I visited a firm that rents out small packing and assembly stations. Hires last six months, crews change, and nobody spares the equipment. Between hires the firm's own fitters overhaul each station and put on new tools. They need a guided pneumatic slide cylinder to push, press and stop cartons and small parts, and will take 3,000 a year.

It lies flat, with a horizontal stroke of 50 mm. At 0.5 MPa it must give 100 N of thrust outward, of which 70 N must reach the work after friction. The air can rise to 1 MPa. Tools weigh up to 2 kg, taken as 20 N at the tool face. They move at up to 500 mm/s and run into the unit's own end stops at that speed. Fitters set the speed by hand on the unit, separately for each direction.

At full reach the tool face may drop 0.15 mm under the 2 kg, play included. Its free play in roll may be 0.1 degree either way.

Duty is ten cycles a minute, two shifts a day, through a whole hire. There is cardboard dust. The air is dry, filtered to 40 microns and not oiled. The cylinder's seals must be changeable at a bench with hand tools.

Limits: 170 mm long retracted, 100 mm wide with air fittings, 35 mm high, 0.8 kg.

The stations fix these interfaces:
- Underside: four M5 holes, 57 mm along the stroke by 54 mm across, with two 3 mm dowels midway, 54 mm apart.
- Rear face, as another way to mount it: four M5 holes, 27 mm across by 22 mm high.
- Tools: four M5 holes on 52 by 16 mm, and two 3 mm dowels on the centre line, 20 mm apart.
- Air: 4 mm tubes, both on one long side.
- Position: magnetic T-slot switches, 6.1 to 6.3 mm wide, set anywhere along the stroke.

The station supplies the valve, a soft start, the emergency dump and the guards.

## Design

**What the hire asks of the slide**

Three cases set the sizes: thrust at 0.5 MPa, 20 N across the tool face at full reach, and a stop at 500 mm/s with 1 MPa still pushing. Ten cycles a minute for 16 hours over about 125 working days is 1.2 million cycles. At 0.1 m each, the guides slide 120 km in dust.

A 12 mm bore gives 113 mm² × 0.5 = 57 N, too little. A 16 mm bore gives 201 mm² × 0.5 = 100.5 N out, and 201 N at 1 MPa. With an 8 mm rod, the return has three quarters of that. I allow 0.12 MPa, or 24 N, for friction, which leaves 76 N for the work. That allowance needs a test.

**Keeping the tool face up at full reach**

The guides sit in the same block as the cylinder, one on each side, to keep the height down. The main choice is how far apart their supports stay.

Shafts that end inside the block when retracted would make a shorter unit. In an 87.5 mm block, though, they would keep only 33 mm of support at full reach. With 0.085 mm of play, the face 64 mm ahead would drop 0.085 × (0.5 + 64/33) = 0.21 mm before anything bends. Twin pistons whose rods double as guides share this fault, since their support also shrinks on the way out.

So the shafts run right through, with a bushing at each end of each guide bore. The outer bushing edges are 79 mm apart at every position. Play then gives 0.085 × (0.5 + 64/79) = 0.11 mm. Two 10 mm shafts bend by 20 × 64² × 143 / (3 × 210,000 × 974) = 0.02 mm, for 0.13 mm in all. Shafts of 8 mm would bend 0.05 mm and miss the limit. The price is 53.5 mm of shaft behind the block when retracted. The 144.5 mm length keeps each rear wiper filled at full stroke.

**Plain bushings between fixed foot holes**

Ball bushings for 10 mm shafts are 17 to 19 mm outside. With the shafts 42 mm apart, they would cut into the M5 holes of the fixed 57 × 54 mm pattern. Wrapped, PTFE-lined bushings need only a 12 mm bore, which leaves 0.9 mm beside those holes. The two front ones share 40 N, so each carries 20 / (10 × 12) = 0.17 N/mm². They need no oil, and a wiper covers each of the four mouths.

The shafts are bought hard chromed and ground to f7. Only their ends are machined.

**One block for cylinder, guides and air**

The body is 6063-T6, 87.5 × 64 × 31 mm. Three thousand a year use over 260 m of profile, enough for an extrusion die that gives the outline and the full-length switch groove. The cylinder is bored straight into it, honed and anodised. The guide bores go straight through, so each pair of bushings lines up.

At the ends, 2 mm of metal remains between the circlip grooves and the wiper seats. The switch groove's floor is 3 mm from the cylinder, and aluminium lets the piston magnet's field through.

Both M5 side ports are on one long side. Their 2.5 mm drillings pass 2.7 mm above a guide bore and lead to ports drilled from the top, which plugs close. The rear side port stands 20 mm from the rear face to clear the mounting holes there. A lengthwise drilling, shut by a pressed ball, joins it to its top port. At 500 mm/s the 1.6 mm feed passes 100 cm³/s / 2.0 mm² = 50 m/s, well below the speed of sound.

**Stopping 2.3 kg without breaking the piston joint**

Payload and slide bring 0.5 × 2.3 × 0.5² = 0.29 J. A polyurethane bumper on each piston face takes it. At an estimated 1,600 N/mm, 0.29 J plus 201 N of thrust squeeze it 0.74 mm, a quarter of its thickness, at 1.2 kN. The hub inside stays 0.9 mm clear of the cap.

The M4 piston nut, tightened to 1.2 N m, clamps with 1.2 / (0.2 × 0.004) = 1.5 kN, a quarter more than the blow. Scatter in thread friction can use up that margin, and the blow is itself an estimate, so both must be measured before release. A softer bumper would lower the blow. The circlip's 1.5 mm land sees 1,200 / (π × 19 × 1.5) = 13 N/mm² in shear.

The piston is two like aluminium halves with the ring magnet and a split wear band between them. The halves touch each other, so the nut never loads the magnet.

**A rod and two shafts on one plate**

Three parallel members bind if they are forced into place. The rod and shaft ends therefore sit in plate recesses with 0.2 mm of play. Their screws are tightened with the slide retracted, once the bushings have lined everything up. Flats key the shafts in the plate, and a thin spanner holds the rod.

The tool plate is mild steel, milled from flat bar, because its M5 threads take new tools at every hire. The rod is stainless 303, turned and ground. Both caps are turned from 6061-T6 bar and anodised.

**Bought parts and tubes**

Bushings, wipers, lip seals, O-rings, circlips, magnet, wear band and rod bush are bought. So are two elbow flow controls with 4 mm push-in sockets. Each lets air in freely and throttles the exhaust, so each direction has its own knob. The unit has no cable of its own. With the sockets facing each other, only 22 mm lies between their collars, so fitters may need to swivel one to give the tubes room: the rear one, toward the rear.

**Building it and opening it again**

1. Press the bushings, wipers and ball into the body.
2. Fit the rear cap and its circlip.
3. Build the piston on the rod, grease it and slide it in from the front.
4. Fit the front cap and its circlip.
5. Screw the shafts loosely to the plate, feed them in, fit the rod's screw and tighten all three.
6. Fit the plugs, flow controls and label.

To change seals, the fitter takes out the centre screw, draws off the plate with its shafts, and removes both circlips. Hex key, circlip pliers and spanners do it. Worn bushings and guide wipers need a press.

**Check against the brief**

- Stroke 50 mm: met.
- Thrust 100 N at 0.5 MPa: met, 100.5 N. 70 N at the work: to be tested, 76 N expected.
- 1 MPa: to be tested for strength and leaks.
- 2 kg at 500 mm/s into the stops: to be tested, as the bumper's stiffness and the nut's clamp are estimates.
- Speed set by hand each way: met.
- Drop 0.15 mm: met by calculation when new, 0.13 mm with the loosest bushings; after a hire's wear, to be tested.
- Roll 0.1 degree: missed at the worst. The usual 0.04 mm of play gives 0.055 degree, but 0.085 mm gives 0.116. Shafts 49 mm apart would cure it, but the foot holes would then break into the guide bores. Matching shafts to bushings, for at most 0.073 mm of play, is the remedy. The assembly order has no such step yet, so this stays open.
- Six months' duty in dust: to be tested.
- Dry, unoiled air, filtered to 40 microns: to be tested over the same duty, as the seals run only on their first grease.
- Seals changed with hand tools: met.
- Length 170 mm: met, 151 mm.
- Width 100 mm: met, 90 mm with the needles fully open.
- Height 35 mm: met, 31.1 mm, unless a socket is turned upward. That would reach 42 mm, so the fitting instructions must rule it out.
- Mass 0.8 kg: met by estimate, about 0.7 kg.
- Mounting, tool, tube and switch interfaces: met in their patterns and sizes. A frame on the rear face needs clearance holes for the shafts, 42 mm apart, with 53.5 mm of room behind. The firm must be asked whether its stations can give that; until then rear mounting is open.
- 3,000 a year: met by the choice of processes; not costed.

Two limits remain. Nothing but friction holds the slide without air. A stroke into an empty cylinder, with no back pressure, is beyond the bumpers, so the station's soft start must always be used.

design.py (build123d, millimetres) builds the pieces and their assembly, and ends with product, the parts list, where each made piece names the folder of its shop programs. Its other words: bodies: what moves as one, the first standing still; joins: how the copies of a body hold; joints: a tree, each at 0 in the pose drawn; after: joints that move first; holds_by: the pair that keeps a setting, or hand, or load; flexible: thin and springy; stops: copies that meet at the end of a range; order: each copy with the way it comes from, and how far; show: about six seconds of the product at work; stands: false if it is held, hung or bolted down; mounted: what a wall, door or bench holds; yearly: how many are made in a year; spec: the ratings, loads, sizes and flows of such a product; drives: what moves each axis; tools: tool points with their payload; tolerances: datums, sizes and fits that matter, by piece. Part 1 of 2:

FILE: design.py
"""Guided pneumatic slide cylinder, 16 mm bore, 50 mm stroke, 1 MPa, with two meter-out flow controls.

x runs from the body's front face to the rear, z up from the mounting face; the port side is -y.
"""
import math

from build123d import *


# Cylinder
BORE = 16
STROKE = 50
AXIS_Z = 15  # rod and shafts over the mounting face
SHAFT_PITCH = 42
LEAD_IN = 0.5
EDGE_BREAK = 0.3
SEAL_LEAD_ANGLE = 30  # degrees, where a seal enters a bore
ANODISE = 0.02  # clear, on the body and in its bores, which are cut over size by as much
DRILL_POINT = 140  # degrees

# ISO metric threads
M5, M5_PITCH, M5_DRILL, M5_CLEAR = 5, 0.8, 4.2, 5.5
M4, M4_PITCH = 4, 0.7
THREAD_MOUTH = 5.4  # countersink of every tapped hole

# Body
BODY_L, BODY_W, BODY_H, BODY_R = 87.5, 64, 31, 1.5
SLOT_Y, SLOT_MOUTH, SLOT_DEPTH, SLOT_LIP, SLOT_R = 4, 5.2, 5, 1.7, 0.5
SLOT_W, SLOT_LIP_R = 6.5, 0.15  # undercut for T-slot cylinder switches, 6.1 to 6.3 wide
CAP_SEAT_D = 18  # wider than the cap's O-ring and the piston seals, which pass the circlip groove untouched
CLIP_GROOVE_D, CLIP_GROOVE_W, CLIP_LAND = 19, 1.1, 1.5  # DIN 472 groove for an 18 mm bore, 19 H11 x 1.1 H13
FOOT_X, FOOT_PITCH_X, FOOT_PITCH_Y, FOOT_THREAD, FOOT_DRILL = 13, 57, 54, 8, 9.3  # M5 holes in the underside
FOOT_DOWEL_DEPTH, FOOT_DOWEL_DRILL = 5, 6
REAR_PITCH_Y, REAR_PITCH_Z, REAR_THREAD, REAR_DRILL = 27, 22, 10, 12.5  # M5 holes in the rear face, between the wipers
DOWEL_D, DOWEL_DRILL = 3, 2.8  # H7, for ISO 2338 pins

# Air ways: M5 x 0.8 ports
TOP_PORT_INSET, FRONT_PORT_INSET = 10, 11
REAR_PORT_INSET = 20  # the rear side port keeps clear of the rear mounting holes
TOP_PORT_Y, SIDE_PORT_Z = -7, 25
PORT_THREAD, PORT_DRILL = 5.5, 7.5
GALLERY_D = 2.5  # joins each side port to its top port
SIDE_GALLERY_DEPTH, REAR_GALLERY_DEPTH = BODY_W / 2 + TOP_PORT_Y, REAR_PORT_INSET + 2
FEED_D, FEED_END_Z = 1.6, 16.5  # from the flat floor of each top port down into the cylinder
FRONT_FEED_INSET, REAR_FEED_INSET = 11, 9.1  # inboard of the caps' spigots, and beyond the reach of the piston seals
BALL_D, BALL_SEAT_D, BALL_SEAT_DEPTH = 3, 2.92, 2.8  # a ball pressed into a reamed seat shuts the rear gallery
PLUG_KEY, PLUG_SINK = 2.5, 0.2
PLUG_L, PLUG_TAPER = 4, 1 / 16  # seals in its thread like DIN 906, whose own sizes start at M8

# Tool plate
PLATE_W, PLATE_H, PLATE_T, PLATE_R, PLATE_GAP = 62, 26, 8, 1, 2
TOOL_PITCH_Y, TOOL_PITCH_Z, TOOL_DOWEL_PITCH = 52, 16, 20
COUNTERBORE_D, COUNTERBORE_DEPTH = 10, 4.5
RECESS_DEPTH, RECESS_PLAY = 1.5, 0.2  # rod and shafts float until the bushings have lined them up
RECESS_R = 2  # corners of the pockets that key the shafts by their flats
SCREW_L, SCREW_HEAD_D, SCREW_HEAD_H, SCREW_KEY, SCREW_KEY_DEPTH = 12, 8.5, 3.5, 3, 2.7  # DIN 7984 M5, tightened to 2.4 N m
END_THREAD, END_DRILL = 11.5, 14  # tapped ends of rod and shafts

# Guides
SHAFT_D, SHAFT_L, SHAFT_TAIL_CHAMFER = 10, 144.5, 0.8
SHAFT_PLAY = 0.02  # the middle of f7, over the chrome
SHAFT_FLATS, SHAFT_FLATS_L, SHAFT_FLATS_R = 8, 2.2, 0.5  # hold the shaft in the plate while its screw is turned; they end short of the wiper
BUSHING_D, BUSHING_L, BUSHING_FLANGE_D, BUSHING_WALL = 12, 12, 18, 1  # ISO 3547, flanged, in an H7 bore, for an f7 shaft
BUSHING_BORE, BUSHING_LEAD, BUSHING_JOINT = 10.02, 0.6, 0.2  # pressed in, it has 0.005 to 0.085 of play on the shaft
WIPER_D = 19
WIPER_L, WIPER_SINK = 3, 0.2  # one at each end of both guide bores, pressed down onto the bushing's flange
WIPER_SEAT_DEPTH = BUSHING_WALL + WIPER_L + WIPER_SINK

# End caps: a spigot with an O-ring in the cylinder itself, and a flange between the seat and the circlip
CLIP_T, CLIP_LUG, CLIP_B, CLIP_HOLE, CLIP_GAP = 1, 4.1, 2.2, 2, 4.5  # DIN 472 18 x 1
CAP_FLANGE_D, CAP_FLANGE, CAP_END_PLAY = 17.8, 1.2, 0.2  # the play is 0.07 at the least, so the circlip always enters
CAP_PLAY, FRONT_SPIGOT_L, REAR_SPIGOT_L = 0.05, 6.3, 3.8  # the longer one lines up the rod bush
CAP_RING_BORE, CAP_RING_CORD, CAP_GROOVE_D, CAP_GROOVE_W = 13, 1.5, 13.7, 2  # squeezed by a fifth
CAP_LAND = 0.8  # from the O-ring's groove to the spigot's end
NOSE_D = 14.6  # the air passes round the front cap's nose
ROD_HOLE_D = 8.3
ROD_SEAL_D, ROD_SEAL_L, ROD_GLAND_L = 11.5, 3, 3.2  # the seal-wiper is folded into a closed groove
ROD_WIPER_L, ROD_MOUTH_D, ROD_MOUTH_L = 1, 9.6, 0.8  # its wiping lip stands out through the cap's mouth
ROD_BUSH_D, ROD_BUSH_L, ROD_BUSH_SINK = 10, 4, 0.2  # on a shoulder of its own, below the face that the bumper strikes
POCKET_D, POCKET_DEPTH = 8.7, 3.4  # room for the piston nut in the rear cap
BOSS_D, BOSS_H = 9, 2
CAP_SEAT_DEPTH = CLIP_LAND + CLIP_T + CAP_END_PLAY + CAP_FLANGE
ROD_GLAND_AT = ROD_MOUTH_L - CAP_FLANGE  # the groove's outer wall, from the cap's seat

# Piston: two like halves with the magnet between them
PISTON_D, PISTON_RIM_D = 15.4, 15  # the land behind the seal, and the rim that lets the air at its lips
PISTON_RIM, PISTON_GROOVE_W, PISTON_LAND = 1, 2.7, 1
PISTON_SEAL_BORE, PISTON_SEAL_L = 12, 2.5  # a shallow groove leaves solid metal behind the bumper
MAGNET_D, MAGNET_BORE, MAGNET_L = 14, 9, 2.5
MAGNET_PLAY, MAGNET_END_PLAY = 0.15, 0.2  # the nut clamps the halves, never the magnet
BAND_PLAY, BAND_GAP = 0.08, 1  # the wear band is split, so that it can grow when warm
HUB_D, HUB_H, HUB_LIP_D, HUB_LIP = 8, 1.3, 8.8, 0.5  # the bumper snaps over the lip
# Polyurethane of 95 Shore A, 1600 N/mm: 0.3 J with the thrust of 1 MPa squeeze it by a quarter, at 1.2 kN, and the hub stays 0.9 clear
BUMPER_D, BUMPER_T, CHANNEL_W, CHANNEL_DEPTH, CHANNELS = 14, 3, 1.2, 0.5, 3
PISTON_RING_CORD, GLAND_D = 1, 6  # a countersink in each half makes a vee that presses the O-ring onto the spigot
NUT_AF, NUT_H, NUT_CHAMFER = 7, 3.2, 0.45  # ISO 4032 M4, tightened to 1.2 N m: 1.5 kN, more than the bumper's blow
LIP_SQUEEZE = 0.2  # free lips stand this far past the faces that they seal on
HALF_SEAT = MAGNET_L / 2 + MAGNET_END_PLAY / 2  # from the piston's middle to the land
HALF_FACE = HALF_SEAT + PISTON_LAND + PISTON_GROOVE_W + PISTON_RIM
HALF_L = HALF_FACE + HUB_H

# Piston rod
ROD_D, ROD_PLAY = 8, 0.03  # ground under size for its bush
ROD_FLATS, ROD_FLATS_L, ROD_FLATS_R = 7, 5, 2  # for a thin spanner; they run out round, short of the wiping lip
ROD_TAPER = 0.8  # 20 degree lead-in for the rod seal
SPIGOT_D, SPIGOT_PLAY, SPIGOT_END, SPIGOT_THREAD = M4, 0.05, 3.7, 5.5

# Flow control, along its axis from the port face
STUD_THREAD_L = 4
GASKET_T, STUD_FOOT_D = 0.5, 7.5
ELBOW_D, ELBOW_FROM, ELBOW_TO, ELBOW_R = 9.2, 1.5, 11.8, 0.7
STUD_FLANGE_D, STUD_FLANGE_T, STUD_HEX, STUD_TOP = 7, 0.6, 5.5, 15
LOCK_HEX, LOCK_HEX_H, LOCK_RING_D, LOCK_H = 5, 2.4, 6.5, 4
KNOB_D, KNOB_FACETS, KNOB_FROM, KNOB_TO, KNOB_SLOT_W, KNOB_SLOT_DEPTH = 6, 12, 20.1, 24.3, 0.4, 0.5
SOCKET_AT, NECK_D, SOCKET_D, SOCKET_FROM, SOCKET_TO = 7.5, 7, 8.5, 7.5, 15
COLLAR_D, COLLAR_GAP, COLLAR_T = 7.8, 0.7, 1.4
TUBE_D = 4  # push-in socket for 4 mm or 5/32 inch tube
FRONT_AIM, REAR_AIM = 13, 5
KNOB_TURN = 105
ELBOW_BORE, SWIVEL_PLAY, STUD_WAIST_D = 6.6, 0.1, 4.6
STUD_RINGS_AT, STUD_GROOVE_W, SMALL_RING_BORE, SMALL_RING_CORD = (2.5, 10.7), 1.3, 5, 1
STUD_BORE, BYPASS_AT, CROSS_D = 2.2, 4.2, 1.5
CHECK_FROM, CHECK_L, CHECK_BEAD_D = 5, 1.4, 5.4  # cup seal: opens toward the cylinder
ORIFICE_D, SEAT_FROM, SEAT_TO, VALVE_D, VALVE_TO = 1.5, 5.2, 6, 3.4, 12.6
NEEDLE_THREAD, NEEDLE_PITCH, NEEDLE_SHUT, NEEDLE_OPEN = 3, 0.5, 1, 1.5  # travel in and out from the setting
NEEDLE_TIP_D, NEEDLE_STEM_D, NEEDLE_HEAD_AT, NEEDLE_HEAD_L = 0.8, 2, 9.3, 1.8
NEEDLE_RING_BORE, NEEDLE_RING_CORD = 2, 0.8
ELBOW_WAY_D, TUBE_STOP, TUBE_RING_AT, TUBE_RING_CORD = 2, 5.5, 9, 1
COLLET_FROM, COLLET_D, COLLET_BARB_D, COLLET_BARB_L = 10.4, 5.7, 6.5, 1.2

# Label
LABEL_L, LABEL_W, LABEL_T, LABEL_R, LABEL_X, LABEL_Y = 48, 30, 0.1, 1, 40, -14.5

# Places along x, retracted
SHAFT_YS = (-SHAFT_PITCH / 2, SHAFT_PITCH / 2)
TOP_PORT_XS = (TOP_PORT_INSET, BODY_L - TOP_PORT_INSET)
FEED_XS = (FRONT_FEED_INSET, BODY_L - REAR_FEED_INSET)
SIDE_PORT_XS = (FRONT_PORT_INSET, BODY_L - REAR_PORT_INSET)
PLATE_X = -PLATE_GAP - PLATE_T
ROD_X = -PLATE_GAP - RECESS_DEPTH
REAR_CAP_X = BODY_L - CAP_SEAT_DEPTH - REAR_SPIGOT_L
BALL_X = BODY_L - BALL_SEAT_DEPTH + math.sqrt(BALL_D**2 - GALLERY_D**2) / 2
PISTON_X = REAR_CAP_X - BUMPER_T - HALF_FACE
NOSE_X = PISTON_X - HALF_FACE - BUMPER_T - STROKE  # the front cap ends the stroke here
NOSE_L = NOSE_X - CAP_SEAT_DEPTH
ROD_BUSH_AT = NOSE_L - ROD_BUSH_SINK - ROD_BUSH_L
ROD_SHOULDER = PISTON_X - HALF_L - ROD_X
ROD_L = ROD_SHOULDER + 2 * HALF_L + SPIGOT_END

UP = (Align.CENTER, Align.CENTER, Align.MIN)
DOWN = (Align.CENTER, Align.CENTER, Align.MAX)


def point_length(d):
    """Length of a drill's point."""
    return d / 2 / math.tan(math.radians(DRILL_POINT / 2))


def half_section(*corners):
    """Half of a round piece's section, as (diameter, z) corners."""
    with BuildSketch(Plane.XZ) as section:
        Polygon(*[(d / 2, z) for d, z in corners], align=None)
    return section.sketch


def drilled(d, depth):
    """A blind hole that ends in the drill's point, at each current location."""
    Cylinder(d / 2, depth, align=DOWN, mode=Mode.SUBTRACT)
    with Locations((0, 0, -depth)):
        Cone(0, d / 2, point_length(d), align=DOWN, mode=Mode.SUBTRACT)


def countersunk(d, width, angle=45):
    """A lead-in on the mouth of a hole, at this angle to its axis, at each current location."""
    Cone(d / 2, d / 2 + width, width / math.tan(math.radians(angle)), align=DOWN, mode=Mode.SUBTRACT)


def threaded(depth):
    """An M5 thread with its countersink, at each current location."""
    Cylinder(M5 / 2, depth, align=DOWN, mode=Mode.SUBTRACT)
    countersunk(M5, (THREAD_MOUTH - M5) / 2)


def tapped(thread_depth, drill_depth):
    """A blind M5 hole at each current location."""
    drilled(M5_DRILL, drill_depth)
    threaded(thread_depth)


def flats(across, length, radius):
    """Two flats from the end at z = 0, square to y, that run out in a radius."""
    with BuildSketch(Plane.YZ) as cutters, GridLocations(2 * across, 0, 2, 1):
        RectangleRounded(across, 2 * length, radius)
    return cutters.sketch


def body_profile():
    """The outline of the extrusion, in y and z."""
    with BuildSketch() as profile:
        RectangleRounded(BODY_W, BODY_H, BODY_R, align=(Align.CENTER, Align.MIN))
        with Locations((SLOT_Y, BODY_H - SLOT_DEPTH)):
            Rectangle(SLOT_MOUTH, SLOT_DEPTH, align=(Align.CENTER, Align.MIN), mode=Mode.SUBTRACT)
            Rectangle(SLOT_W, SLOT_DEPTH - SLOT_LIP, align=(Align.CENTER, Align.MIN), mode=Mode.SUBTRACT)
        corners = profile.vertices().filter_by_position(Axis.X, SLOT_Y - SLOT_W, SLOT_Y + SLOT_W)
        fillet(corners.group_by(Axis.Y)[0] + corners.group_by(Axis.Y)[-1], SLOT_R)
        fillet(profile.vertices().filter_by(lambda v: abs(v.Y - BODY_H + SLOT_LIP) < 0.01 and abs(v.X - SLOT_Y) < SLOT_W), SLOT_LIP_R)
    return profile.sketch


def make_body():
    front = Plane((0, 0, AXIS_Z), x_dir=(0, 1, 0), z_dir=(-1, 0, 0))
    rear = Plane((BODY_L, 0, AXIS_Z), x_dir=(0, 1, 0), z_dir=(1, 0, 0))
    side = Plane((0, -BODY_W / 2, SIDE_PORT_Z), x_dir=(1, 0, 0), z_dir=(0, -1, 0))
    top = Plane((0, TOP_PORT_Y, BODY_H), x_dir=(1, 0, 0), z_dir=(0, 0, 1))
    foot = Plane((FOOT_X + FOOT_PITCH_X / 2, 0, 0), x_dir=(1, 0, 0), z_dir=(0, 0, -1))
    with BuildPart() as body:
        extrude(Plane.YZ * body_profile(), amount=BODY_L, dir=(1, 0, 0))
        # Cylinder, with a cap seat and a circlip groove at each end
        with Locations(front):
            Hole(BORE / 2)
        with Locations(front, rear):
            Cylinder(CAP_SEAT_D / 2, CAP_SEAT_DEPTH, align=DOWN, mode=Mode.SUBTRACT)
            countersunk(CAP_SEAT_D, EDGE_BREAK)
            with Locations((0, 0, -CLIP_LAND)):
                Cylinder(CLIP_GROOVE_D / 2, CLIP_GROOVE_W, align=DOWN, mode=Mode.SUBTRACT)
            with Locations((0, 0, -CAP_SEAT_DEPTH)):
                countersunk(BORE, LEAD_IN, SEAL_LEAD_ANGLE)
        # Guide bores, straight through so that both bushings line up; their flanges stop on the floors of the wiper seats
        with Locations(front, rear), GridLocations(SHAFT_PITCH, 0, 2, 1):
            CounterBoreHole(BUSHING_D / 2, WIPER_D / 2, WIPER_SEAT_DEPTH)
            countersunk(WIPER_D, EDGE_BREAK)
            with Locations((0, 0, -WIPER_SEAT_DEPTH)):
                countersunk(BUSHING_D, BUSHING_WALL)
        # Side ports; their galleries pass over the guide bore
        with Locations(side), Locations(*[(x, 0) for x in SIDE_PORT_XS]):
            tapped(PORT_THREAD, PORT_DRILL)
            drilled(GALLERY_D, SIDE_GALLERY_DEPTH)
        # Top ports and the feeds into the cylinder
        with Locations(top), Locations(*[(x, 0) for x in TOP_PORT_XS]):
            Hole(M5_DRILL / 2, PORT_DRILL)
            threaded(PORT_THREAD)
        with Locations(top), Locations(*[(x, 0) for x in FEED_XS]):
            drilled(FEED_D, BODY_H - FEED_END_Z)
        # Rear gallery and the seat of its ball
        with Locations(rear), Locations((TOP_PORT_Y, SIDE_PORT_Z - AXIS_Z)):
            drilled(GALLERY_D, REAR_GALLERY_DEPTH)
            Hole(BALL_SEAT_D / 2, BALL_SEAT_DEPTH)
            countersunk(BALL_SEAT_D, EDGE_BREAK)
        # Mounting holes in the rear face and the underside
        with Locations(rear), GridLocations(REAR_PITCH_Y, REAR_PITCH_Z, 2, 2):
            tapped(REAR_THREAD, REAR_DRILL)
        with Locations(foot), GridLocations(FOOT_PITCH_X, FOOT_PITCH_Y, 2, 2):
            tapped(FOOT_THREAD, FOOT_DRILL)
        with Locations(foot), GridLocations(0, FOOT_PITCH_Y, 1, 2):
            drilled(DOWEL_DRILL, FOOT_DOWEL_DRILL)
            Hole(DOWEL_D / 2, FOOT_DOWEL_DEPTH)
            countersunk(DOWEL_D, EDGE_BREAK)
    return body.part


def make_tool_plate():
    """The tool face is z = 0; the plate lies below it, with its length along x."""
    back = Plane((0, 0, -PLATE_T), x_dir=(1, 0, 0), z_dir=(0, 0, -1))
    with BuildPart() as plate:
        with BuildSketch():
            RectangleRounded(PLATE_W, PLATE_H, PLATE_R)
        extrude(amount=-PLATE_T)
        with GridLocations(SHAFT_PITCH / 2, 0, 3, 1):
            CounterBoreHole(M5_CLEAR / 2, COUNTERBORE_D / 2, COUNTERBORE_DEPTH)
            countersunk(COUNTERBORE_D, EDGE_BREAK)
        with Locations(Plane.XY, back):
            with GridLocations(TOOL_PITCH_Y, TOOL_PITCH_Z, 2, 2):
                CounterSinkHole(M5 / 2, THREAD_MOUTH / 2, PLATE_T / 2, 90)
            with GridLocations(TOOL_DOWEL_PITCH, 0, 2, 1):
                CounterSinkHole(DOWEL_D / 2, DOWEL_D / 2 + EDGE_BREAK, PLATE_T / 2, 90)
        # A round recess for the rod, and pockets that key the shafts
        with Locations(back):
            Cylinder((ROD_D + RECESS_PLAY) / 2, RECESS_DEPTH, align=DOWN, mode=Mode.SUBTRACT)
            countersunk(ROD_D + RECESS_PLAY, EDGE_BREAK)
        with BuildSketch(back), GridLocations(SHAFT_PITCH, 0, 2, 1):
            RectangleRounded(SHAFT_D + RECESS_PLAY, SHAFT_FLATS + RECESS_PLAY, RECESS_R)
        extrude(amount=-RECESS_DEPTH, mode=Mode.SUBTRACT)
        chamfer(plate.edges(Select.LAST).group_by(Axis.Z)[0], EDGE_BREAK)
    return plate.part


def make_guide_shaft():
    """The tapped end is z = 0."""
    with BuildPart() as shaft:
        Cylinder((SHAFT_D - SHAFT_PLAY) / 2, SHAFT_L, align=UP)
        chamfer(shaft.edges().sort_by(Axis.Z)[0], EDGE_BREAK)
        chamfer(shaft.edges().sort_by(Axis.Z)[-1], SHAFT_TAIL_CHAMFER)
        with Locations(-Plane.XY):
            tapped(END_THREAD, END_DRILL)
        extrude(flats(SHAFT_FLATS, SHAFT_FLATS_L, SHAFT_FLATS_R), amount=SHAFT_D, both=True, mode=Mode.SUBTRACT)
    return shaft.part


def make_piston_rod():
    """The tapped end is z = 0; the spigot carries the piston, and its tip is threaded M4 for the nut."""
    d = ROD_D - ROD_PLAY
    with BuildPart() as rod:
        revolve(half_section(
            (0, 0), (d - 2 * EDGE_BREAK, 0), (d, ROD_TAPER), (d, ROD_SHOULDER), (SPIGOT_D, ROD_SHOULDER),
            (SPIGOT_D, ROD_L - LEAD_IN), (SPIGOT_D - 2 * LEAD_IN, ROD_L), (0, ROD_L)), Axis.Z)
        with Locations(-Plane.XY):
            tapped(END_THREAD, END_DRILL)
        extrude(flats(ROD_FLATS, ROD_FLATS_L, ROD_FLATS_R), amount=ROD_D, both=True, mode=Mode.SUBTRACT)
    return rod.part


def make_piston_half():
    """The halves meet at z = 0: magnet seat, land, seal groove, rim and the hub for the bumper."""
    seat, bore = MAGNET_BORE - MAGNET_PLAY, SPIGOT_D + SPIGOT_PLAY
    groove = HALF_SEAT + PISTON_LAND
    with BuildPart() as half:
        revolve(half_section(
            (bore, (GLAND_D - bore) / 2), (GLAND_D, 0), (seat, 0), (seat, HALF_SEAT),
            (PISTON_D, HALF_SEAT), (PISTON_D, groove), (PISTON_SEAL_BORE, groove), (PISTON_SEAL_BORE, groove + PISTON_GROOVE_W),
            (PISTON_RIM_D, groove + PISTON_GROOVE_W), (PISTON_RIM_D, HALF_FACE), (HUB_D, HALF_FACE), (HUB_D, HALF_L - HUB_LIP),
            (HUB_LIP_D, HALF_L - HUB_LIP), (HUB_LIP_D, HALF_L - EDGE_BREAK), (HUB_LIP_D - 2 * EDGE_BREAK, HALF_L), (bore, HALF_L)), Axis.Z)
        with Locations((0, 0, HALF_L)):
            countersunk(bore, EDGE_BREAK)
    return half.part


def make_bumper():
    """It lies on the piston at z = 0; the channels let the air across its face at the end of the stroke."""
    with BuildPart() as bumper:
        Cylinder(BUMPER_D / 2, BUMPER_T, align=UP)
        with Locations((0, 0, BUMPER_T)):
            CounterBoreHole(HUB_D / 2, HUB_LIP_D / 2, BUMPER_T - HUB_H + HUB_LIP)
            with PolarLocations(BUMPER_D / 2, CHANNELS):
                Box(BUMPER_D / 2, CHANNEL_W, CHANNEL_DEPTH, align=DOWN, mode=Mode.SUBTRACT)
    return bumper.part


def ring_at(spigot):
    """The middle of a cap's O-ring groove, from its seat."""
    return spigot - CAP_LAND - CAP_GROOVE_W / 2


def cap_rim(spigot):
    """The outside of both caps: the flange, which seats at z = 0, and a spigot of this length with the O-ring's groove."""
    d, near, far = BORE - CAP_PLAY, spigot - CAP_LAND - CAP_GROOVE_W, spigot - CAP_LAND
    return [(CAP_FLANGE_D, -CAP_FLANGE), (CAP_FLANGE_D, 0), (d, 0), (d, near), (CAP_GROOVE_D, near), (CAP_GROOVE_D, far), (d, far),
            (d, spigot - EDGE_BREAK), (d - 2 * EDGE_BREAK, spigot)]


def make_front_cap():
    """It seats at z = 0 with its nose in the cylinder; inside lie the mouth, the seal-wiper's groove and the seat of the rod bush."""
    gland_to = ROD_GLAND_AT + ROD_GLAND_L
    with BuildPart() as cap:
        revolve(half_section(
            (ROD_MOUTH_D, -CAP_FLANGE), *cap_rim(FRONT_SPIGOT_L), (NOSE_D, FRONT_SPIGOT_L), (NOSE_D, NOSE_L),
            (ROD_BUSH_D, NOSE_L), (ROD_BUSH_D, ROD_BUSH_AT), (ROD_HOLE_D, ROD_BUSH_AT), (ROD_HOLE_D, gland_to),
            (ROD_SEAL_D, gland_to), (ROD_SEAL_D, ROD_GLAND_AT), (ROD_MOUTH_D, ROD_GLAND_AT)), Axis.Z)
        with Locations((0, 0, NOSE_L)):
            countersunk(ROD_BUSH_D, EDGE_BREAK)
    return cap.part


def make_rear_cap():
    """It seats at z = 0, with a pocket for the piston nut and a boss to hold it by."""
    end = -CAP_FLANGE - BOSS_H
    with BuildPart() as cap:
        revolve(half_section(
            (0, end), (BOSS_D - 2 * EDGE_BREAK, end), (BOSS_D, end + EDGE_BREAK), (BOSS_D, -CAP_FLANGE),
            *cap_rim(REAR_SPIGOT_L), (0, REAR_SPIGOT_L)), Axis.Z)
        with Locations((0, 0, REAR_SPIGOT_L)):
            drilled(POCKET_D, POCKET_DEPTH)
    return cap.part


def make_guide_bushing():
    """A wrapped strip whose flange seats at z = 0; its butt joint is set to the side, out of the load."""
    with BuildPart() as bushing:
        Cylinder(BUSHING_D / 2, BUSHING_L - BUSHING_WALL, align=DOWN)
        chamfer(bushing.edges().sort_by(Axis.Z)[0], BUSHING_LEAD, BUSHING_LEAD * math.tan(math.radians(20)),
                reference=bushing.faces().filter_by(GeomType.CYLINDER)[0])
        Cylinder(BUSHING_FLANGE_D / 2, BUSHING_WALL, align=UP)
        Hole(BUSHING_BORE / 2)
        fillet(bushing.edges().filter_by(GeomType.CIRCLE).group_by(Axis.Z)[-1].sort_by(SortBy.RADIUS)[0], 0.9 * BUSHING_WALL)
        with Locations((0, -BUSHING_FLANGE_D / 2, 0)):
            Box(BUSHING_JOINT, BUSHING_FLANGE_D, 2 * BUSHING_L, mode=Mode.SUBTRACT)
    return bushing.part


def make_rod_bush():
    with BuildPart() as bush:
        Cylinder(ROD_BUSH_D / 2, ROD_BUSH_L, align=UP)
        Hole(ROD_D / 2)
        chamfer(bush.edges().filter_by(GeomType.CIRCLE), EDGE_BREAK / 2)
    return bush.part


def u_cup(bore, outside, length, squeeze, wiping_lip=()):
    """Section of a lip seal: the heel at z = 0, the lips open toward +z."""
    w = outside - bore
    return half_section(
        (bore + 0.05 * w, 0), *wiping_lip, (outside - 0.05 * w, 0), (outside - 0.05 * w, 0.4 * length), (outside + 2 * squeeze, 0.85 * length),
        (outside - 0.2 * w, length), (bore + 0.5 * w, 0.5 * length), (bore + 0.2 * w, length), (bore - 2 * squeeze, 0.85 * length),
        (bore + 0.05 * w, 0.4 * length))


def make_rod_seal_wiper():
    """A U-cup with a wiping lip on its heel, which points out of the cap."""
    lip = [(ROD_D - 2 * LIP_SQUEEZE, -ROD_WIPER_L), (ROD_D + 0.5, -ROD_WIPER_L), (ROD_MOUTH_D - 0.2, 0)]
    with BuildPart() as seal:
        revolve(u_cup(ROD_D, ROD_SEAL_D, ROD_SEAL_L, LIP_SQUEEZE, lip), Axis.Z)
    return seal.part


def make_piston_seal():
    with BuildPart() as seal:
        revolve(u_cup(PISTON_SEAL_BORE, BORE, PISTON_SEAL_L, LIP_SQUEEZE), Axis.Z)
    return seal.part


def make_shaft_wiper():
    """Its back is z = 0; the lip points out of the bore."""
    with BuildPart() as wiper:
        revolve(half_section(
            (SHAFT_D + 0.4, 0), (WIPER_D - 0.6, 0), (WIPER_D, 0.3), (WIPER_D, WIPER_L), (SHAFT_D + 4, WIPER_L), (SHAFT_D + 2.4, WIPER_L / 2),
            (SHAFT_D + 0.8, WIPER_L), (SHAFT_D - 2 * LIP_SQUEEZE, WIPER_L), (SHAFT_D + 0.4, WIPER_L / 2)), Axis.Z)
    return wiper.part


def o_ring(bore, cord):
    with BuildPart() as ring:
        Torus((bore + cord) / 2, cord / 2)
    return ring.part


def make_cap_o_ring():
    return o_ring(CAP_RING_BORE, CAP_RING_CORD)


def make_piston_o_ring():
    return o_ring(SPIGOT_D, PISTON_RING_CORD)


def make_circlip():
    outer = CLIP_GROOVE_D / 2
    reach, across = outer - CLIP_LUG + CLIP_HOLE, CLIP_GAP / 2 + CLIP_HOLE
    turn = math.asin(across / reach)
    with BuildPart() as clip:
        with BuildSketch() as flat:
            Circle(outer + CLIP_B)
            with Locations((0, -0.2 * CLIP_B)):
                Circle(outer - 0.8 * CLIP_B, mode=Mode.SUBTRACT)
            with Locations(Rot(0, 0, math.degrees(turn))), Locations((-CLIP_GAP / 4, -outer)):
                Rectangle(2 * CLIP_HOLE + CLIP_GAP / 2, 2 * CLIP_LUG)
            mirror(about=Plane.YZ)
            Circle(outer, mode=Mode.INTERSECT)
            Rectangle(CLIP_GAP, 2 * outer, align=(Align.CENTER, Align.MAX), mode=Mode.SUBTRACT)
            fillet(flat.vertices(), 0.2 * CLIP_B)
            with Locations(*[(side * across, -reach * math.cos(turn)) for side in (-1, 1)]):
                Circle(CLIP_HOLE / 2, mode=Mode.SUBTRACT)
        extrude(amount=CLIP_T)
    return clip.part


def make_magnet_ring():
    with BuildPart() as magnet:
        Cylinder(MAGNET_D / 2, MAGNET_L)
        Hole(MAGNET_BORE / 2)
        chamfer(magnet.edges().filter_by(GeomType.CIRCLE), EDGE_BREAK)
    return magnet.part


def make_wear_band():
    with BuildPart() as band:
        Cylinder((BORE - BAND_PLAY) / 2, MAGNET_L)
        chamfer(band.edges().filter_by(GeomType.CIRCLE), EDGE_BREAK)
        Hole((MAGNET_D + BAND_PLAY) / 2)
        with Locations((0, BORE / 2)):
            Box(BAND_GAP, BORE, MAGNET_L, mode=Mode.SUBTRACT)
    return band.part


def make_piston_nut():
    corners = NUT_AF / math.cos(math.radians(30))
    with BuildPart() as nut:
        with BuildSketch():
            RegularPolygon(NUT_AF / 2, 6, major_radius=False)
        extrude(amount=NUT_H)
        revolve(half_section(
            (M4, 0), (NUT_AF, 0), (corners + 0.1, NUT_CHAMFER), (corners + 0.1, NUT_H - NUT_CHAMFER), (NUT_AF, NUT_H), (M4, NUT_H)),
            Axis.Z, mode=Mode.INTERSECT)
    return nut.part


def make_plate_screw():
    with BuildPart() as screw:
        Cylinder(SCREW_HEAD_D / 2, SCREW_HEAD_H, align=UP)
        Cylinder(M5 / 2, SCREW_L, align=DOWN)
        chamfer(screw.edges().sort_by(Axis.Z)[-1], EDGE_BREAK)
        chamfer(screw.edges().sort_by(Axis.Z)[0], LEAD_IN)
        with BuildSketch(Plane.XY.offset(SCREW_HEAD_H)):
            RegularPolygon(SCREW_KEY / 2, 6, major_radius=False)
        extrude(amount=-SCREW_KEY_DEPTH, mode=Mode.SUBTRACT)
    return screw.part


def make_port_plug():
    with BuildPart() as plug:
        Cone(M5 / 2 - PLUG_L * PLUG_TAPER / 4, M5 / 2 + PLUG_L * PLUG_TAPER / 4, PLUG_L, align=DOWN)
        chamfer(plug.edges().sort_by(Axis.Z)[0], LEAD_IN)
        chamfer(plug.edges().sort_by(Axis.Z)[-1], EDGE_BREAK)
        with BuildSketch():
            RegularPolygon(PLUG_KEY / 2, 6, major_radius=False)
        extrude(amount=-PLUG_L / 2, mode=Mode.SUBTRACT)
    return plug.part


def make_gallery_ball():
    with BuildPart() as ball:
        Sphere(BALL_D / 2)
    return ball.part


def make_label():
    with BuildPart() as label:
        with BuildSketch():
            RectangleRounded(LABEL_L, LABEL_W, LABEL_R)
        extrude(amount=LABEL_T)
    return label.part


# The flow control's pieces share one origin: z = 0 is the port face, and the socket points along +x.
def make_control_stud():
    land, flange = ELBOW_BORE - SWIVEL_PLAY, ELBOW_TO + STUD_FLANGE_T
    low, high = STUD_RINGS_AT
    g = STUD_GROOVE_W / 2
    with BuildPart() as stud:
        revolve(half_section(
            (0, -STUD_THREAD_L), (M5 - 2 * LEAD_IN, -STUD_THREAD_L), (M5, LEAD_IN - STUD_THREAD_L), (M5, GASKET_T),
            (STUD_FOOT_D, GASKET_T), (STUD_FOOT_D, ELBOW_FROM), (land, ELBOW_FROM),
            (land, low - g), (SMALL_RING_BORE, low - g), (SMALL_RING_BORE, low + g), (land, low + g), (land, low + g + EDGE_BREAK),
            (STUD_WAIST_D, low + g + EDGE_BREAK), (STUD_WAIST_D, high - g - LEAD_IN), (land, high - g - LEAD_IN),
            (land, high - g), (SMALL_RING_BORE, high - g), (SMALL_RING_BORE, high + g), (land, high + g),
            (land, ELBOW_TO), (STUD_FLANGE_D, ELBOW_TO), (STUD_FLANGE_D, flange), (0, flange)), Axis.Z)
        with Locations((0, 0, CHECK_FROM - EDGE_BREAK), (0, 0, CHECK_FROM + CHECK_L)):
            Cylinder(CHECK_BEAD_D / 2, EDGE_BREAK, align=UP)
        with BuildSketch(Plane.XY.offset(flange)):
            RegularPolygon(STUD_HEX / 2, 6, major_radius=False)
        extrude(amount=STUD_TOP - flange)
        revolve(half_section((STUD_HEX, STUD_TOP), (STUD_FLANGE_D, STUD_TOP), (STUD_FLANGE_D, STUD_TOP - LEAD_IN)), Axis.Z, mode=Mode.SUBTRACT)
        # Port bore, needle seat, valve chamber and needle thread
        revolve(half_section(
            (0, -STUD_THREAD_L), (STUD_BORE, -STUD_THREAD_L), (STUD_BORE, SEAT_FROM), (ORIFICE_D, SEAT_FROM), (ORIFICE_D, SEAT_TO),
            (VALVE_D, SEAT_TO), (VALVE_D, VALVE_TO), (NEEDLE_THREAD, VALVE_TO), (NEEDLE_THREAD, STUD_TOP), (0, STUD_TOP)), Axis.Z, mode=Mode.SUBTRACT)
        # Cross holes below and above the check seal
        with Locations((0, 0, BYPASS_AT), (0, 0, SOCKET_AT)):
            Cylinder(CROSS_D / 2, ELBOW_D, rotation=(0, 90, 0), mode=Mode.SUBTRACT)
    return stud.part


def make_control_elbow():
    socket = Plane((0, 0, SOCKET_AT), x_dir=(0, 1, 0), z_dir=(1, 0, 0))
    with BuildPart() as elbow:
        with Locations((0, 0, ELBOW_FROM)):
            Cylinder(ELBOW_D / 2, ELBOW_TO - ELBOW_FROM, align=UP)
        fillet(elbow.edges().filter_by(GeomType.CIRCLE), ELBOW_R)
        revolve(socket.location * half_section(
            (0, 0), (NECK_D, 0), (NECK_D, SOCKET_FROM - LEAD_IN), (SOCKET_D, SOCKET_FROM + EDGE_BREAK), (SOCKET_D, SOCKET_TO - 1),
            (COLLAR_D, SOCKET_TO - 1 + EDGE_BREAK), (COLLAR_D, SOCKET_TO), (0, SOCKET_TO)), Axis(socket.origin, socket.z_dir))
        fillet(elbow.edges().filter_by(GeomType.BSPLINE), LEAD_IN)
        Hole(ELBOW_BORE / 2)
        # Air way, tube stop and the room for O-ring and collet
        ring, barb = TUBE_RING_AT - STUD_GROOVE_W / 2, COLLET_FROM + COLLET_BARB_L
        revolve(socket.location * half_section(
            (0, 0), (ELBOW_WAY_D, 0), (ELBOW_WAY_D, TUBE_STOP), (TUBE_D + SWIVEL_PLAY, TUBE_STOP), (TUBE_D + SWIVEL_PLAY, ring),
            (COLLET_D, ring), (COLLET_D, COLLET_FROM), (COLLET_BARB_D, COLLET_FROM), (COLLET_BARB_D, barb), (COLLET_D, barb),
            (COLLET_D, SOCKET_TO), (0, SOCKET_TO)), Axis(socket.origin, socket.z_dir), mode=Mode.SUBTRACT)
    return elbow.part


def make_control_collet():
    """Along the socket's axis, from the stud's centre."""
    face = SOCKET_TO + COLLAR_GAP
    with BuildPart() as collet:
        with Locations((0, 0, face)):
            Cylinder(COLLAR_D / 2, COLLAR_T, align=UP)
        fillet(collet.edges().filter_by(GeomType.CIRCLE), EDGE_BREAK)
        with Locations((0, 0, COLLET_FROM)):
            Cylinder(COLLET_D / 2, face - COLLET_FROM, align=UP)
            Cone(COLLET_D / 2, COLLET_BARB_D / 2, COLLET_BARB_L, align=UP)
        with Locations((0, 0, face + COLLAR_T)):
            Hole((TUBE_D + SWIVEL_PLAY) / 2, face)
            countersunk(TUBE_D + SWIVEL_PLAY, EDGE_BREAK)
    return collet.part


def make_control_needle():
    head, top = VALVE_D - SWIVEL_PLAY, NEEDLE_HEAD_AT + NEEDLE_HEAD_L
    land = (NEEDLE_HEAD_L - NEEDLE_RING_CORD - 0.2) / 2
    cone = NEEDLE_SHUT * (NEEDLE_STEM_D - NEEDLE_TIP_D) / (ORIFICE_D - NEEDLE_TIP_D)
    with BuildPart() as needle:
        with BuildSketch(Plane.XY.offset(KNOB_FROM)):
            RegularPolygon(KNOB_D / 2, KNOB_FACETS)
        extrude(amount=KNOB_TO - KNOB_FROM)
        with Locations((0, 0, KNOB_TO)):
            Box(KNOB_D, KNOB_SLOT_W, KNOB_SLOT_DEPTH, align=DOWN, mode=Mode.SUBTRACT)
        revolve(half_section(
            (0, SEAT_TO), (NEEDLE_TIP_D, SEAT_TO), (NEEDLE_STEM_D, SEAT_TO + cone), (NEEDLE_STEM_D, NEEDLE_HEAD_AT), (head, NEEDLE_HEAD_AT),
            (head, NEEDLE_HEAD_AT + land), (NEEDLE_RING_BORE, NEEDLE_HEAD_AT + land), (NEEDLE_RING_BORE, top - land), (head, top - land),
            (head, top), (NEEDLE_THREAD, top), (NEEDLE_THREAD, KNOB_FROM), (0, KNOB_FROM)), Axis.Z)
    return needle.part


def make_control_lock_nut():
    with BuildPart() as nut:
        with Locations((0, 0, STUD_TOP + LOCK_HEX_H)):
            Cylinder(LOCK_RING_D / 2, LOCK_H - LOCK_HEX_H, align=UP)
        chamfer(nut.edges().filter_by(GeomType.CIRCLE), EDGE_BREAK)
        with BuildSketch(Plane.XY.offset(STUD_TOP)):
            RegularPolygon(LOCK_HEX / 2, 6, major_radius=False)
        extrude(amount=LOCK_HEX_H)
        with Locations((0, 0, STUD_TOP + LOCK_H)):
            Hole(NEEDLE_THREAD / 2, LOCK_H)
    return nut.part


def make_control_gasket():
    with BuildPart() as gasket:
        Cylinder(STUD_FOOT_D / 2, GASKET_T, align=UP)
        Hole(M5 / 2)
    return gasket.part


def make_control_check_seal():
    with BuildPart() as seal:
        revolve(u_cup(STUD_WAIST_D, ELBOW_BORE, CHECK_L, LIP_SQUEEZE / 2), Axis.Z)
    return seal.part


def make_control_swivel_o_ring():
    return o_ring(SMALL_RING_BORE, SMALL_RING_CORD)


def make_control_needle_o_ring():
    return o_ring(NEEDLE_RING_BORE, NEEDLE_RING_CORD)


def make_control_tube_o_ring():
    return o_ring(TUBE_D, TUBE_RING_CORD)


def rearward(x, y=0, z=AXIS_Z):
    """A place whose z points to the rear."""
    return Plane((x, y, z), x_dir=(0, 1, 0), z_dir=(1, 0, 0)).location


def forward(x, y=0, z=AXIS_Z):
    """A place whose z points to the tool plate."""
    return Plane((x, y, z), x_dir=(0, -1, 0), z_dir=(-1, 0, 0)).location

PORTS = [Plane((x, -BODY_W / 2, SIDE_PORT_Z), x_dir=(1, 0, 0), z_dir=(0, -1, 0)).location for x in SIDE_PORT_XS]
ELBOWS = [port * Rot(0, 0, aim) for port, aim in zip(PORTS, (-FRONT_AIM, 180 + REAR_AIM))]
SOCKETS = [elbow * Location((0, 0, SOCKET_AT), (0, 90, 0)) for elbow in ELBOWS]
HALVES = [forward(PISTON_X), rearward(PISTON_X)]
CAPS = [rearward(CAP_SEAT_DEPTH), forward(BODY_L - CAP_SEAT_DEPTH)]
WIPER_SEATS = [forward(WIPER_SEAT_DEPTH, y) for y in SHAFT_YS] + [rearward(BODY_L - WIPER_SEAT_DEPTH, y) for y in SHAFT_YS]

if __name__ == "__main__":
    shaft, bushing, wiper, screw = make_guide_shaft(), make_guide_bushing(), make_shaft_wiper(), make_plate_screw()
    half, piston_seal, bumper = make_piston_half(), make_piston_seal(), make_bumper()
    cap_ring, circlip, plug = make_cap_o_ring(), make_circlip(), make_port_plug()
    stud, elbow, collet, needle = make_control_stud(), make_control_elbow(), make_control_collet(), make_control_needle()
    lock_nut, gasket, check = make_control_lock_nut(), make_control_gasket(), make_control_check_seal()
    swivel_ring, needle_ring, tube_ring = make_control_swivel_o_ring(), make_control_needle_o_ring(), make_control_tube_o_ring()
    assembly = Compound(children=[
        Location((0, 0, 0)) * make_body(),  # Body-1
        *[seat * Rot(0, 0, 90) * bushing for seat in WIPER_SEATS],  # Guide bushing
        *[seat * Pos(0, 0, BUSHING_WALL) * wiper for seat in WIPER_SEATS],  # Shaft wiper
        Location((BALL_X, TOP_PORT_Y, SIDE_PORT_Z)) * make_gallery_ball(),  # Gallery ball-1
        CAPS[0] * make_front_cap(),  # Front cap-1
        CAPS[1] * make_rear_cap(),  # Rear cap-1
        *[cap * Pos(0, 0, ring_at(spigot)) * cap_ring for cap, spigot in zip(CAPS, (FRONT_SPIGOT_L, REAR_SPIGOT_L))],  # Cap O-ring
        *[cap * Pos(0, 0, CLIP_LAND + CLIP_GROOVE_W - CLIP_T - CAP_SEAT_DEPTH) * circlip for cap in CAPS],  # Circlip
        CAPS[0] * Pos(0, 0, ROD_BUSH_AT) * make_rod_bush(),  # Rod bush-1
        CAPS[0] * Pos(0, 0, ROD_GLAND_AT) * make_rod_seal_wiper(),  # Rod seal-wiper-1
        rearward(ROD_X) * Rot(0, 0, 90) * make_piston_rod(),  # Piston rod-1
        *[place * half for place in HALVES],  # Piston half
        *[place * Pos(0, 0, HALF_SEAT + PISTON_LAND) * piston_seal for place in HALVES],  # Piston seal
        *[place * Pos(0, 0, HALF_FACE) * bumper for place in HALVES],  # Bumper
        rearward(PISTON_X) * make_magnet_ring(),  # Magnet ring-1
        rearward(PISTON_X) * make_wear_band(),  # Wear band-1
        rearward(PISTON_X) * make_piston_o_ring(),  # Piston O-ring-1
        rearward(PISTON_X + HALF_L) * make_piston_nut(),  # Piston nut with thread lock-1
        *[rearward(ROD_X, y) * shaft for y in SHAFT_YS],  # Guide shaft
        forward(PLATE_X) * make_tool_plate(),  # Tool plate-1
        *[forward(PLATE_X + COUNTERBORE_DEPTH, y) * screw for y in (0, *SHAFT_YS)],  # Plate screw with thread lock
        *[Location((x, TOP_PORT_Y, BODY_H - PLUG_SINK)) * plug for x in TOP_PORT_XS],  # Port plug
        *[port * stud for port in PORTS],  # Flow control stud
        *[port * gasket for port in PORTS],  # Flow control gasket
        *[port * Pos(0, 0, z) * swivel_ring for port in PORTS for z in STUD_RINGS_AT],  # Flow control swivel O-ring
        *[port * Location((0, 0, CHECK_FROM + CHECK_L), (180, 0, 0)) * check for port in PORTS],  # Flow control check seal
        *[place * elbow for place in ELBOWS],  # Flow control elbow
        *[socket * collet for socket in SOCKETS],  # Flow control collet
        *[socket * Pos(0, 0, TUBE_RING_AT) * tube_ring for socket in SOCKETS],  # Flow control tube O-ring
        *[port * Rot(0, 0, KNOB_TURN) * needle for port in PORTS],  # Flow control needle
        *[port * Pos(0, 0, NEEDLE_HEAD_AT + NEEDLE_HEAD_L / 2) * needle_ring for port in PORTS],  # Flow control needle O-ring
        *[port * lock_nut for port in PORTS],  # Flow control lock nut
        Location((LABEL_X, LABEL_Y, BODY_H)) * make_label(),  # Label-1
    ])


def thread(male, d, pitch, z0, z1):
    return {"male": male, "d": d, "pitch": pitch, "from": [0, 0, z0], "to": [0, 0, z1]}


def copies(name, *numbers):
    return [f"{name}-{n}" for n in numbers]


def control(n):
    """All copies of one flow control."""
    parts = ("stud", "gasket", "check seal", "elbow", "collet", "tube O-ring", "needle", "needle O-ring", "lock nut")
    return [f"Flow control {part}-{n}" for part in parts] + copies("Flow control swivel O-ring", 2 * n - 1, 2 * n)


def on_round(d, z, size, **more):
    """The tolerance of a turned piece's diameter d, at the height z."""
    return {"at": [d / 2, 0, z], "size": size, **more}


def on_face(d, z, place):
    """The tolerance of a turned piece's face at the height z, which the diameter d crosses."""
    return {"at": [d / 2, 0, z], "place": place}


def cap_fits(spigot, *more):
    """The tolerances of a cap: spigot, O-ring groove and flange."""
    land = on_round(BORE - CAP_PLAY, spigot - (CAP_LAND + EDGE_BREAK) / 2, "h8")
    return {"general": "ISO 2768-mK", "datums": [[(BORE + CAP_FLANGE_D) / 4, 0, 0], land["at"]], "features": [
        land, on_round(CAP_GROOVE_D, ring_at(spigot), "h9", ra=1.6), on_round(CAP_FLANGE_D, -CAP_FLANGE / 2, "h11"),
        on_face(BORE, -CAP_FLANGE, 0.03), *more]}


def end_fits(face, way):
    """The tolerances at one end of the body: cap seat, circlip groove and wiper seats."""
    def at(depth, d, y=0):
        return [face + way * depth, y, AXIS_Z - d / 2]

    return [
        {"at": at(CLIP_LAND / 2, CAP_SEAT_D), "size": "H11"},
        {"at": at(CLIP_LAND + CLIP_GROOVE_W / 2, CLIP_GROOVE_D), "size": "H11"},
        *[{"at": at(wall, (CAP_SEAT_D + CLIP_GROOVE_D) / 2), "place": 0.05} for wall in (CLIP_LAND, CLIP_LAND + CLIP_GROOVE_W)],
        {"at": at(CAP_SEAT_DEPTH, CAP_SEAT_D - LEAD_IN), "place": 0.05},
        *[{"at": at(WIPER_SEAT_DEPTH / 2, WIPER_D, y), "size": "H8"} for y in SHAFT_YS],
    ]


def turns(travel):
    """Degrees of a needle or lock nut for this travel."""
    return 360 * travel / NEEDLE_PITCH


CONTROL = "elbow flow control valve M5, 4 mm push-in tube, meter-out, 10 bar"
ENDS = (("front", 1, SIDE_PORT_XS[0]), ("rear", 2, SIDE_PORT_XS[1]))
FRONT, REAR, SIDE, TOP = [-1, 0, 0], [1, 0, 0], [0, -1, 0], [0, 0, 1]
SCREWS = copies("Plate screw with thread lock", 1, 2, 3)
NUT = "Piston nut with thread lock-1"

# Supply: air at 0.12 to 1 MPa from the host machine's 5/2 valve, through two 4 mm tubes; there is no electric part.
# Rear socket, check seal, galleries and feed fill the rear chamber and extend the plate, while the front needle meters the exhaust;
# the front socket retracts it in the same way. The host's dump valve is the emergency stop; the host also guards
# the gap between plate and body, holds a vertical load when the air is off, and fills the empty cylinder through its soft-start valve.
product = {
    "name": "Guided pneumatic slide cylinder, 16 mm bore, 50 mm stroke",
    "yearly": 3000,
    "pieces": {
        "Body": {"folder": "body", "material": "aluminium 6063-T6", "finish": "satin anodised aluminium"},
        "Tool plate": {"folder": "tool_plate", "material": "mild steel S235", "finish": "blackened steel"},
        "Guide shaft": {"folder": "guide_shaft", "material": "hardened shaft steel", "finish": "chrome"},
        "Piston rod": {"folder": "piston_rod", "material": "stainless steel 303", "finish": "stainless steel"},
        "Piston half": {"folder": "piston_half", "material": "aluminium 6061-T6", "finish": "aluminium"},
        "Front cap": {"folder": "front_cap", "material": "aluminium 6061-T6", "finish": "satin anodised aluminium"},
        "Rear cap": {"folder": "rear_cap", "material": "aluminium 6061-T6", "finish": "satin anodised aluminium"},
        "Bumper": {"folder": "bumper", "material": "TPU", "finish": "amber plastic"},
        "Guide bushing": {"bought": "flanged composite bush 10 x 12 x 12, flange 18", "material": "mild steel strip with sintered bronze and PTFE lining",
                          "finish": "tin-plated steel", "grams": 4.17},
        "Rod bush": {"bought": "sintered bronze bush 8 x 10 x 4", "material": "sintered bronze SINT-A50, oil-soaked", "finish": "bronze", "grams": 0.75},
        "Shaft wiper": {"bought": "steel-cased wiper ring 10 x 19 x 3, nitrile", "material": "rubber NBR", "finish": "black rubber", "grams": 1.5},
        "Rod seal-wiper": {"bought": "pneumatic rod seal-wiper 8 x 11.5 x 4, nitrile U-cup with wiping lip", "material": "rubber NBR",
                           "finish": "black rubber", "grams": 0.17},
        "Piston seal": {"bought": "pneumatic piston seal 16 x 12 x 2.5, nitrile U-cup", "material": "rubber NBR", "finish": "black rubber", "grams": 0.2},
        "Cap O-ring": {"bought": "ORING 13x1.5", "material": "rubber NBR"},
        "Piston O-ring": {"bought": "ORING 4x1", "material": "rubber NBR"},
        "Circlip": {"bought": "bore circlip DIN 472 18 x 1, groove 19 x 1.1", "material": "spring steel", "finish": "blackened spring steel",
                    "grams": 0.75, "flexible": True},
        "Magnet ring": {"bought": "ring magnet 14 x 9 x 2.5, plastic-bonded neodymium, magnetised along", "material": "bonded neodymium magnet",
                        "finish": "dark grey plastic", "grams": 1.2},
        "Wear band": {"bought": "split piston guide ring 16 x 14 x 2.5, acetal", "material": "acetal (POM)", "finish": "white plastic", "grams": 0.15},
        "Piston nut with thread lock": {"bought": "ISO4032 M4"},
        "Plate screw with thread lock": {"bought": "low head socket screw DIN 7984 M5x12, 10.9", "material": "steel", "finish": "blackened steel",
                                         "grams": 2.9, "threads": [thread(True, M5, M5_PITCH, 0, -SCREW_L)]},
        "Port plug": {"bought": "taper screw plug M5 x 4, hexagon socket 2.5, with thread sealant", "material": "brass", "finish": "nickel", "grams": 0.5,
                      "threads": [{**thread(True, M5, M5_PITCH, 0, -PLUG_L), "taper": "1:16"}]},
        "Gallery ball": {"bought": "BALL 3"},
        "Label": {"bought": "self-adhesive polyester label 48 x 30", "material": "PET", "finish": "white plastic", "grams": 0.2},
        "Flow control stud": {"bought": CONTROL, "material": "brass", "finish": "nickel", "grams": 3,
                              "threads": [thread(True, M5, M5_PITCH, 0, -STUD_THREAD_L), thread(False, NEEDLE_THREAD, NEEDLE_PITCH, STUD_TOP, VALVE_TO)]},
        "Flow control needle": {"bought": CONTROL, "material": "brass", "finish": "nickel", "grams": 1.9,
                                "threads": [thread(True, NEEDLE_THREAD, NEEDLE_PITCH, KNOB_FROM, NEEDLE_HEAD_AT + NEEDLE_HEAD_L)]},
        "Flow control lock nut": {"bought": CONTROL, "material": "brass", "finish": "nickel", "grams": 0.7,
                                  "threads": [thread(False, NEEDLE_THREAD, NEEDLE_PITCH, STUD_TOP, STUD_TOP + LOCK_H)]},
        "Flow control elbow": {"bought": CONTROL, "material": "PA6-GF30", "finish": "black plastic", "grams": 1},
        "Flow control collet": {"bought": CONTROL, "material": "acetal (POM)", "finish": "black plastic", "grams": 0.2},
        "Flow control gasket": {"bought": CONTROL, "material": "PA6", "finish": "white plastic", "grams": 0.02},
        "Flow control check seal": {"bought": CONTROL, "material": "rubber NBR", "finish": "black rubber", "grams": 0.02},
        "Flow control swivel O-ring": {"bought": CONTROL, "material": "rubber NBR", "finish": "black rubber", "grams": 0.02},
        "Flow control needle O-ring": {"bought": CONTROL, "material": "rubber NBR", "finish": "black rubber", "grams": 0.01},
        "Flow control tube O-ring": {"bought": CONTROL, "material": "rubber NBR", "finish": "black rubber", "grams": 0.02},
    },
    "bodies": {
        "frame": ["Body-1"],
        "slide": ["Tool plate-1", "Piston rod-1", "Magnet ring-1", "Wear band-1", "Piston O-ring-1", NUT, *SCREWS,
                  *(f"{name}-{n}" for name in ("Guide shaft", "Piston half", "Piston seal", "Bumper") for n in (1, 2))],
        **{f"{end} needle": [f"Flow control needle-{n}", f"Flow control needle O-ring-{n}"] for end, n, x in ENDS},
        **{f"{end} lock nut": [f"Flow control lock nut-{n}"] for end, n, x in ENDS},
        **{f"{end} elbow": [f"Flow control {part}-{n}" for part in ("elbow", "collet", "tube O-ring")] for end, n, x in ENDS},
    },
    "joins": [
        # Bushings, wipers and rod bush are sold over size, and drawn as they are once pressed in
        *[[copy, "Body-1", "press"] for copy in copies("Guide bushing", 1, 2, 3, 4) + copies("Shaft wiper", 1, 2, 3, 4) + ["Gallery ball-1"]],
        ["Rod bush-1", "Front cap-1", "press"],
        *[[f"Bumper-{n}", f"Piston half-{n}", "snap"] for n in (1, 2)],
        ["Label-1", "Body-1", "glue"],
    ],
    "joints": [
        {"name": "slide", "type": "slide", "on": "frame", "moves": "slide", "at": [0, 0, AXIS_Z], "axis": FRONT, "range": [0, STROKE]},
        *[{"name": f"{end} needle", "type": "screw", "on": "frame", "moves": f"{end} needle", "at": [x, -BODY_W / 2, SIDE_PORT_Z], "axis": SIDE,
           "pitch": NEEDLE_PITCH, "range": [-turns(NEEDLE_SHUT), turns(NEEDLE_OPEN)], "after": {f"{end} lock nut": turns(KNOB_FROM - STUD_TOP - LOCK_H)},
           "holds_by": [f"Flow control lock nut-{n}", f"Flow control stud-{n}"]} for end, n, x in ENDS],
        # A lock nut runs down to the stud at any setting of its needle; this is its range at the setting drawn
        *[{"name": f"{end} lock nut", "type": "screw", "on": f"{end} needle", "moves": f"{end} lock nut", "at": [x, -BODY_W / 2, SIDE_PORT_Z],
           "axis": SIDE, "pitch": NEEDLE_PITCH, "range": [0, turns(KNOB_FROM - STUD_TOP - LOCK_H)]} for end, n, x in ENDS],
        *[{"name": f"{end} elbow", "type": "hinge", "on": "frame", "moves": f"{end} elbow", "at": [x, -BODY_W / 2, SIDE_PORT_Z], "axis": SIDE,
           "holds_by": [f"Flow control swivel O-ring-{2 * n}", f"Flow control elbow-{n}"]} for end, n, x in ENDS],
    ],
    "stops": [
        {"joint": "slide", "at": 0, "between": ["Bumper-2", "Rear cap-1"]},
        {"joint": "slide", "at": STROKE, "between": ["Bumper-1", "Front cap-1"]},
    ],
    # Thrust outward, rated at 0.5 MPa and peak at 1 MPa; inward it is three quarters of that.
    # At the top speed, slide and payload bring 0.29 J to the bumpers.
    "drives": [{"joint": "slide", "by": ["Body-1", "Piston half-2"], "rated": 100, "peak": 201, "speed": 500}],
    "tools": [{"on": "Tool plate-1", "at": [PLATE_X, 0, AXIS_Z], "payload_kg": 2}],
    # Cylinder, rod, O-rings and all lips are coated with lithium grease for pneumatics as they go in, so the air needs no oil.
    "order": [
        {"put": ["Body-1"]},
        {"put": copies("Guide bushing", 1, 2), "from": FRONT, "travel": 25},
        {"put": copies("Guide bushing", 3, 4), "from": REAR, "travel": 25},
        {"put": copies("Shaft wiper", 1, 2), "from": FRONT, "travel": 10},
        {"put": copies("Shaft wiper", 3, 4), "from": REAR, "travel": 10},
        {"put": ["Gallery ball-1"], "from": REAR, "travel": 10},
        {"group": "rear cap", "steps": [{"put": ["Rear cap-1"]}, {"put": ["Cap O-ring-2"], "from": FRONT, "travel": 10}]},
        {"put": ["@rear cap"], "from": REAR, "travel": 15},
        {"put": ["Circlip-2"], "from": REAR, "travel": 10},
        *[{"group": f"{end} piston half", "steps": [
            {"put": [f"Piston half-{n}"]},
            {"put": [f"Piston seal-{n}"], "from": way, "travel": 10},
            {"put": [f"Bumper-{n}"], "from": way, "travel": 10}]} for end, n, way in (("front", 1, FRONT), ("rear", 2, REAR))],
        {"group": "piston", "steps": [
            {"put": ["Piston rod-1"]},
            {"put": ["@front piston half"], "from": REAR, "travel": 25},
            {"put": ["Piston O-ring-1"], "from": REAR, "travel": 20},
            {"put": ["Magnet ring-1"], "from": REAR, "travel": 20},
            {"put": ["Wear band-1"], "from": REAR, "travel": 20},
            {"put": ["@rear piston half"], "from": REAR, "travel": 20},
            {"put": [NUT], "from": REAR, "travel": 10}]},
        {"put": ["@piston"], "from": FRONT, "travel": 90},
        {"group": "front cap", "steps": [
            {"put": ["Front cap-1"]},
            {"put": ["Rod bush-1"], "from": REAR, "travel": 10},
            {"put": ["Rod seal-wiper-1"], "from": FRONT, "travel": 10},
            {"put": ["Cap O-ring-1"], "from": REAR, "travel": 15}]},
        {"put": ["@front cap"], "from": FRONT, "travel": 25},
        {"put": ["Circlip-1"], "from": FRONT, "travel": 10},
        # The shafts' screws are run in loosely, and tightened with the slide retracted, once the bushings have lined the shafts up
        {"group": "plate and shafts", "steps": [
            {"put": ["Tool plate-1"]},
            {"put": copies("Guide shaft", 1, 2), "from": REAR, "travel": 10},
            {"put": SCREWS[1:], "from": FRONT, "travel": 20}]},
        {"put": ["@plate and shafts"], "from": FRONT, "travel": 150},
        {"put": SCREWS[:1], "from": FRONT, "travel": 20},
        {"put": copies("Port plug", 1, 2), "from": TOP, "travel": 10},
        {"put": control(1), "from": SIDE, "travel": 10},
        {"put": control(2), "from": SIDE, "travel": 10},
        {"put": ["Label-1"], "from": TOP, "travel": 5},
    ],
    "show": [
        {"move": {"slide": STROKE}, "seconds": 1.2},
        {"move": {"slide": 0}, "seconds": 1.2},
        {"move": {"front needle": turns(NEEDLE_OPEN), "rear needle": turns(NEEDLE_OPEN)}, "seconds": 1.4},
        {"move": {"slide": STROKE}, "seconds": 0.5},
        {"move": {"slide": 0}, "seconds": 0.5},
        {"move": {"front needle": 0, "rear needle": 0}, "seconds": 1.2},
    ],
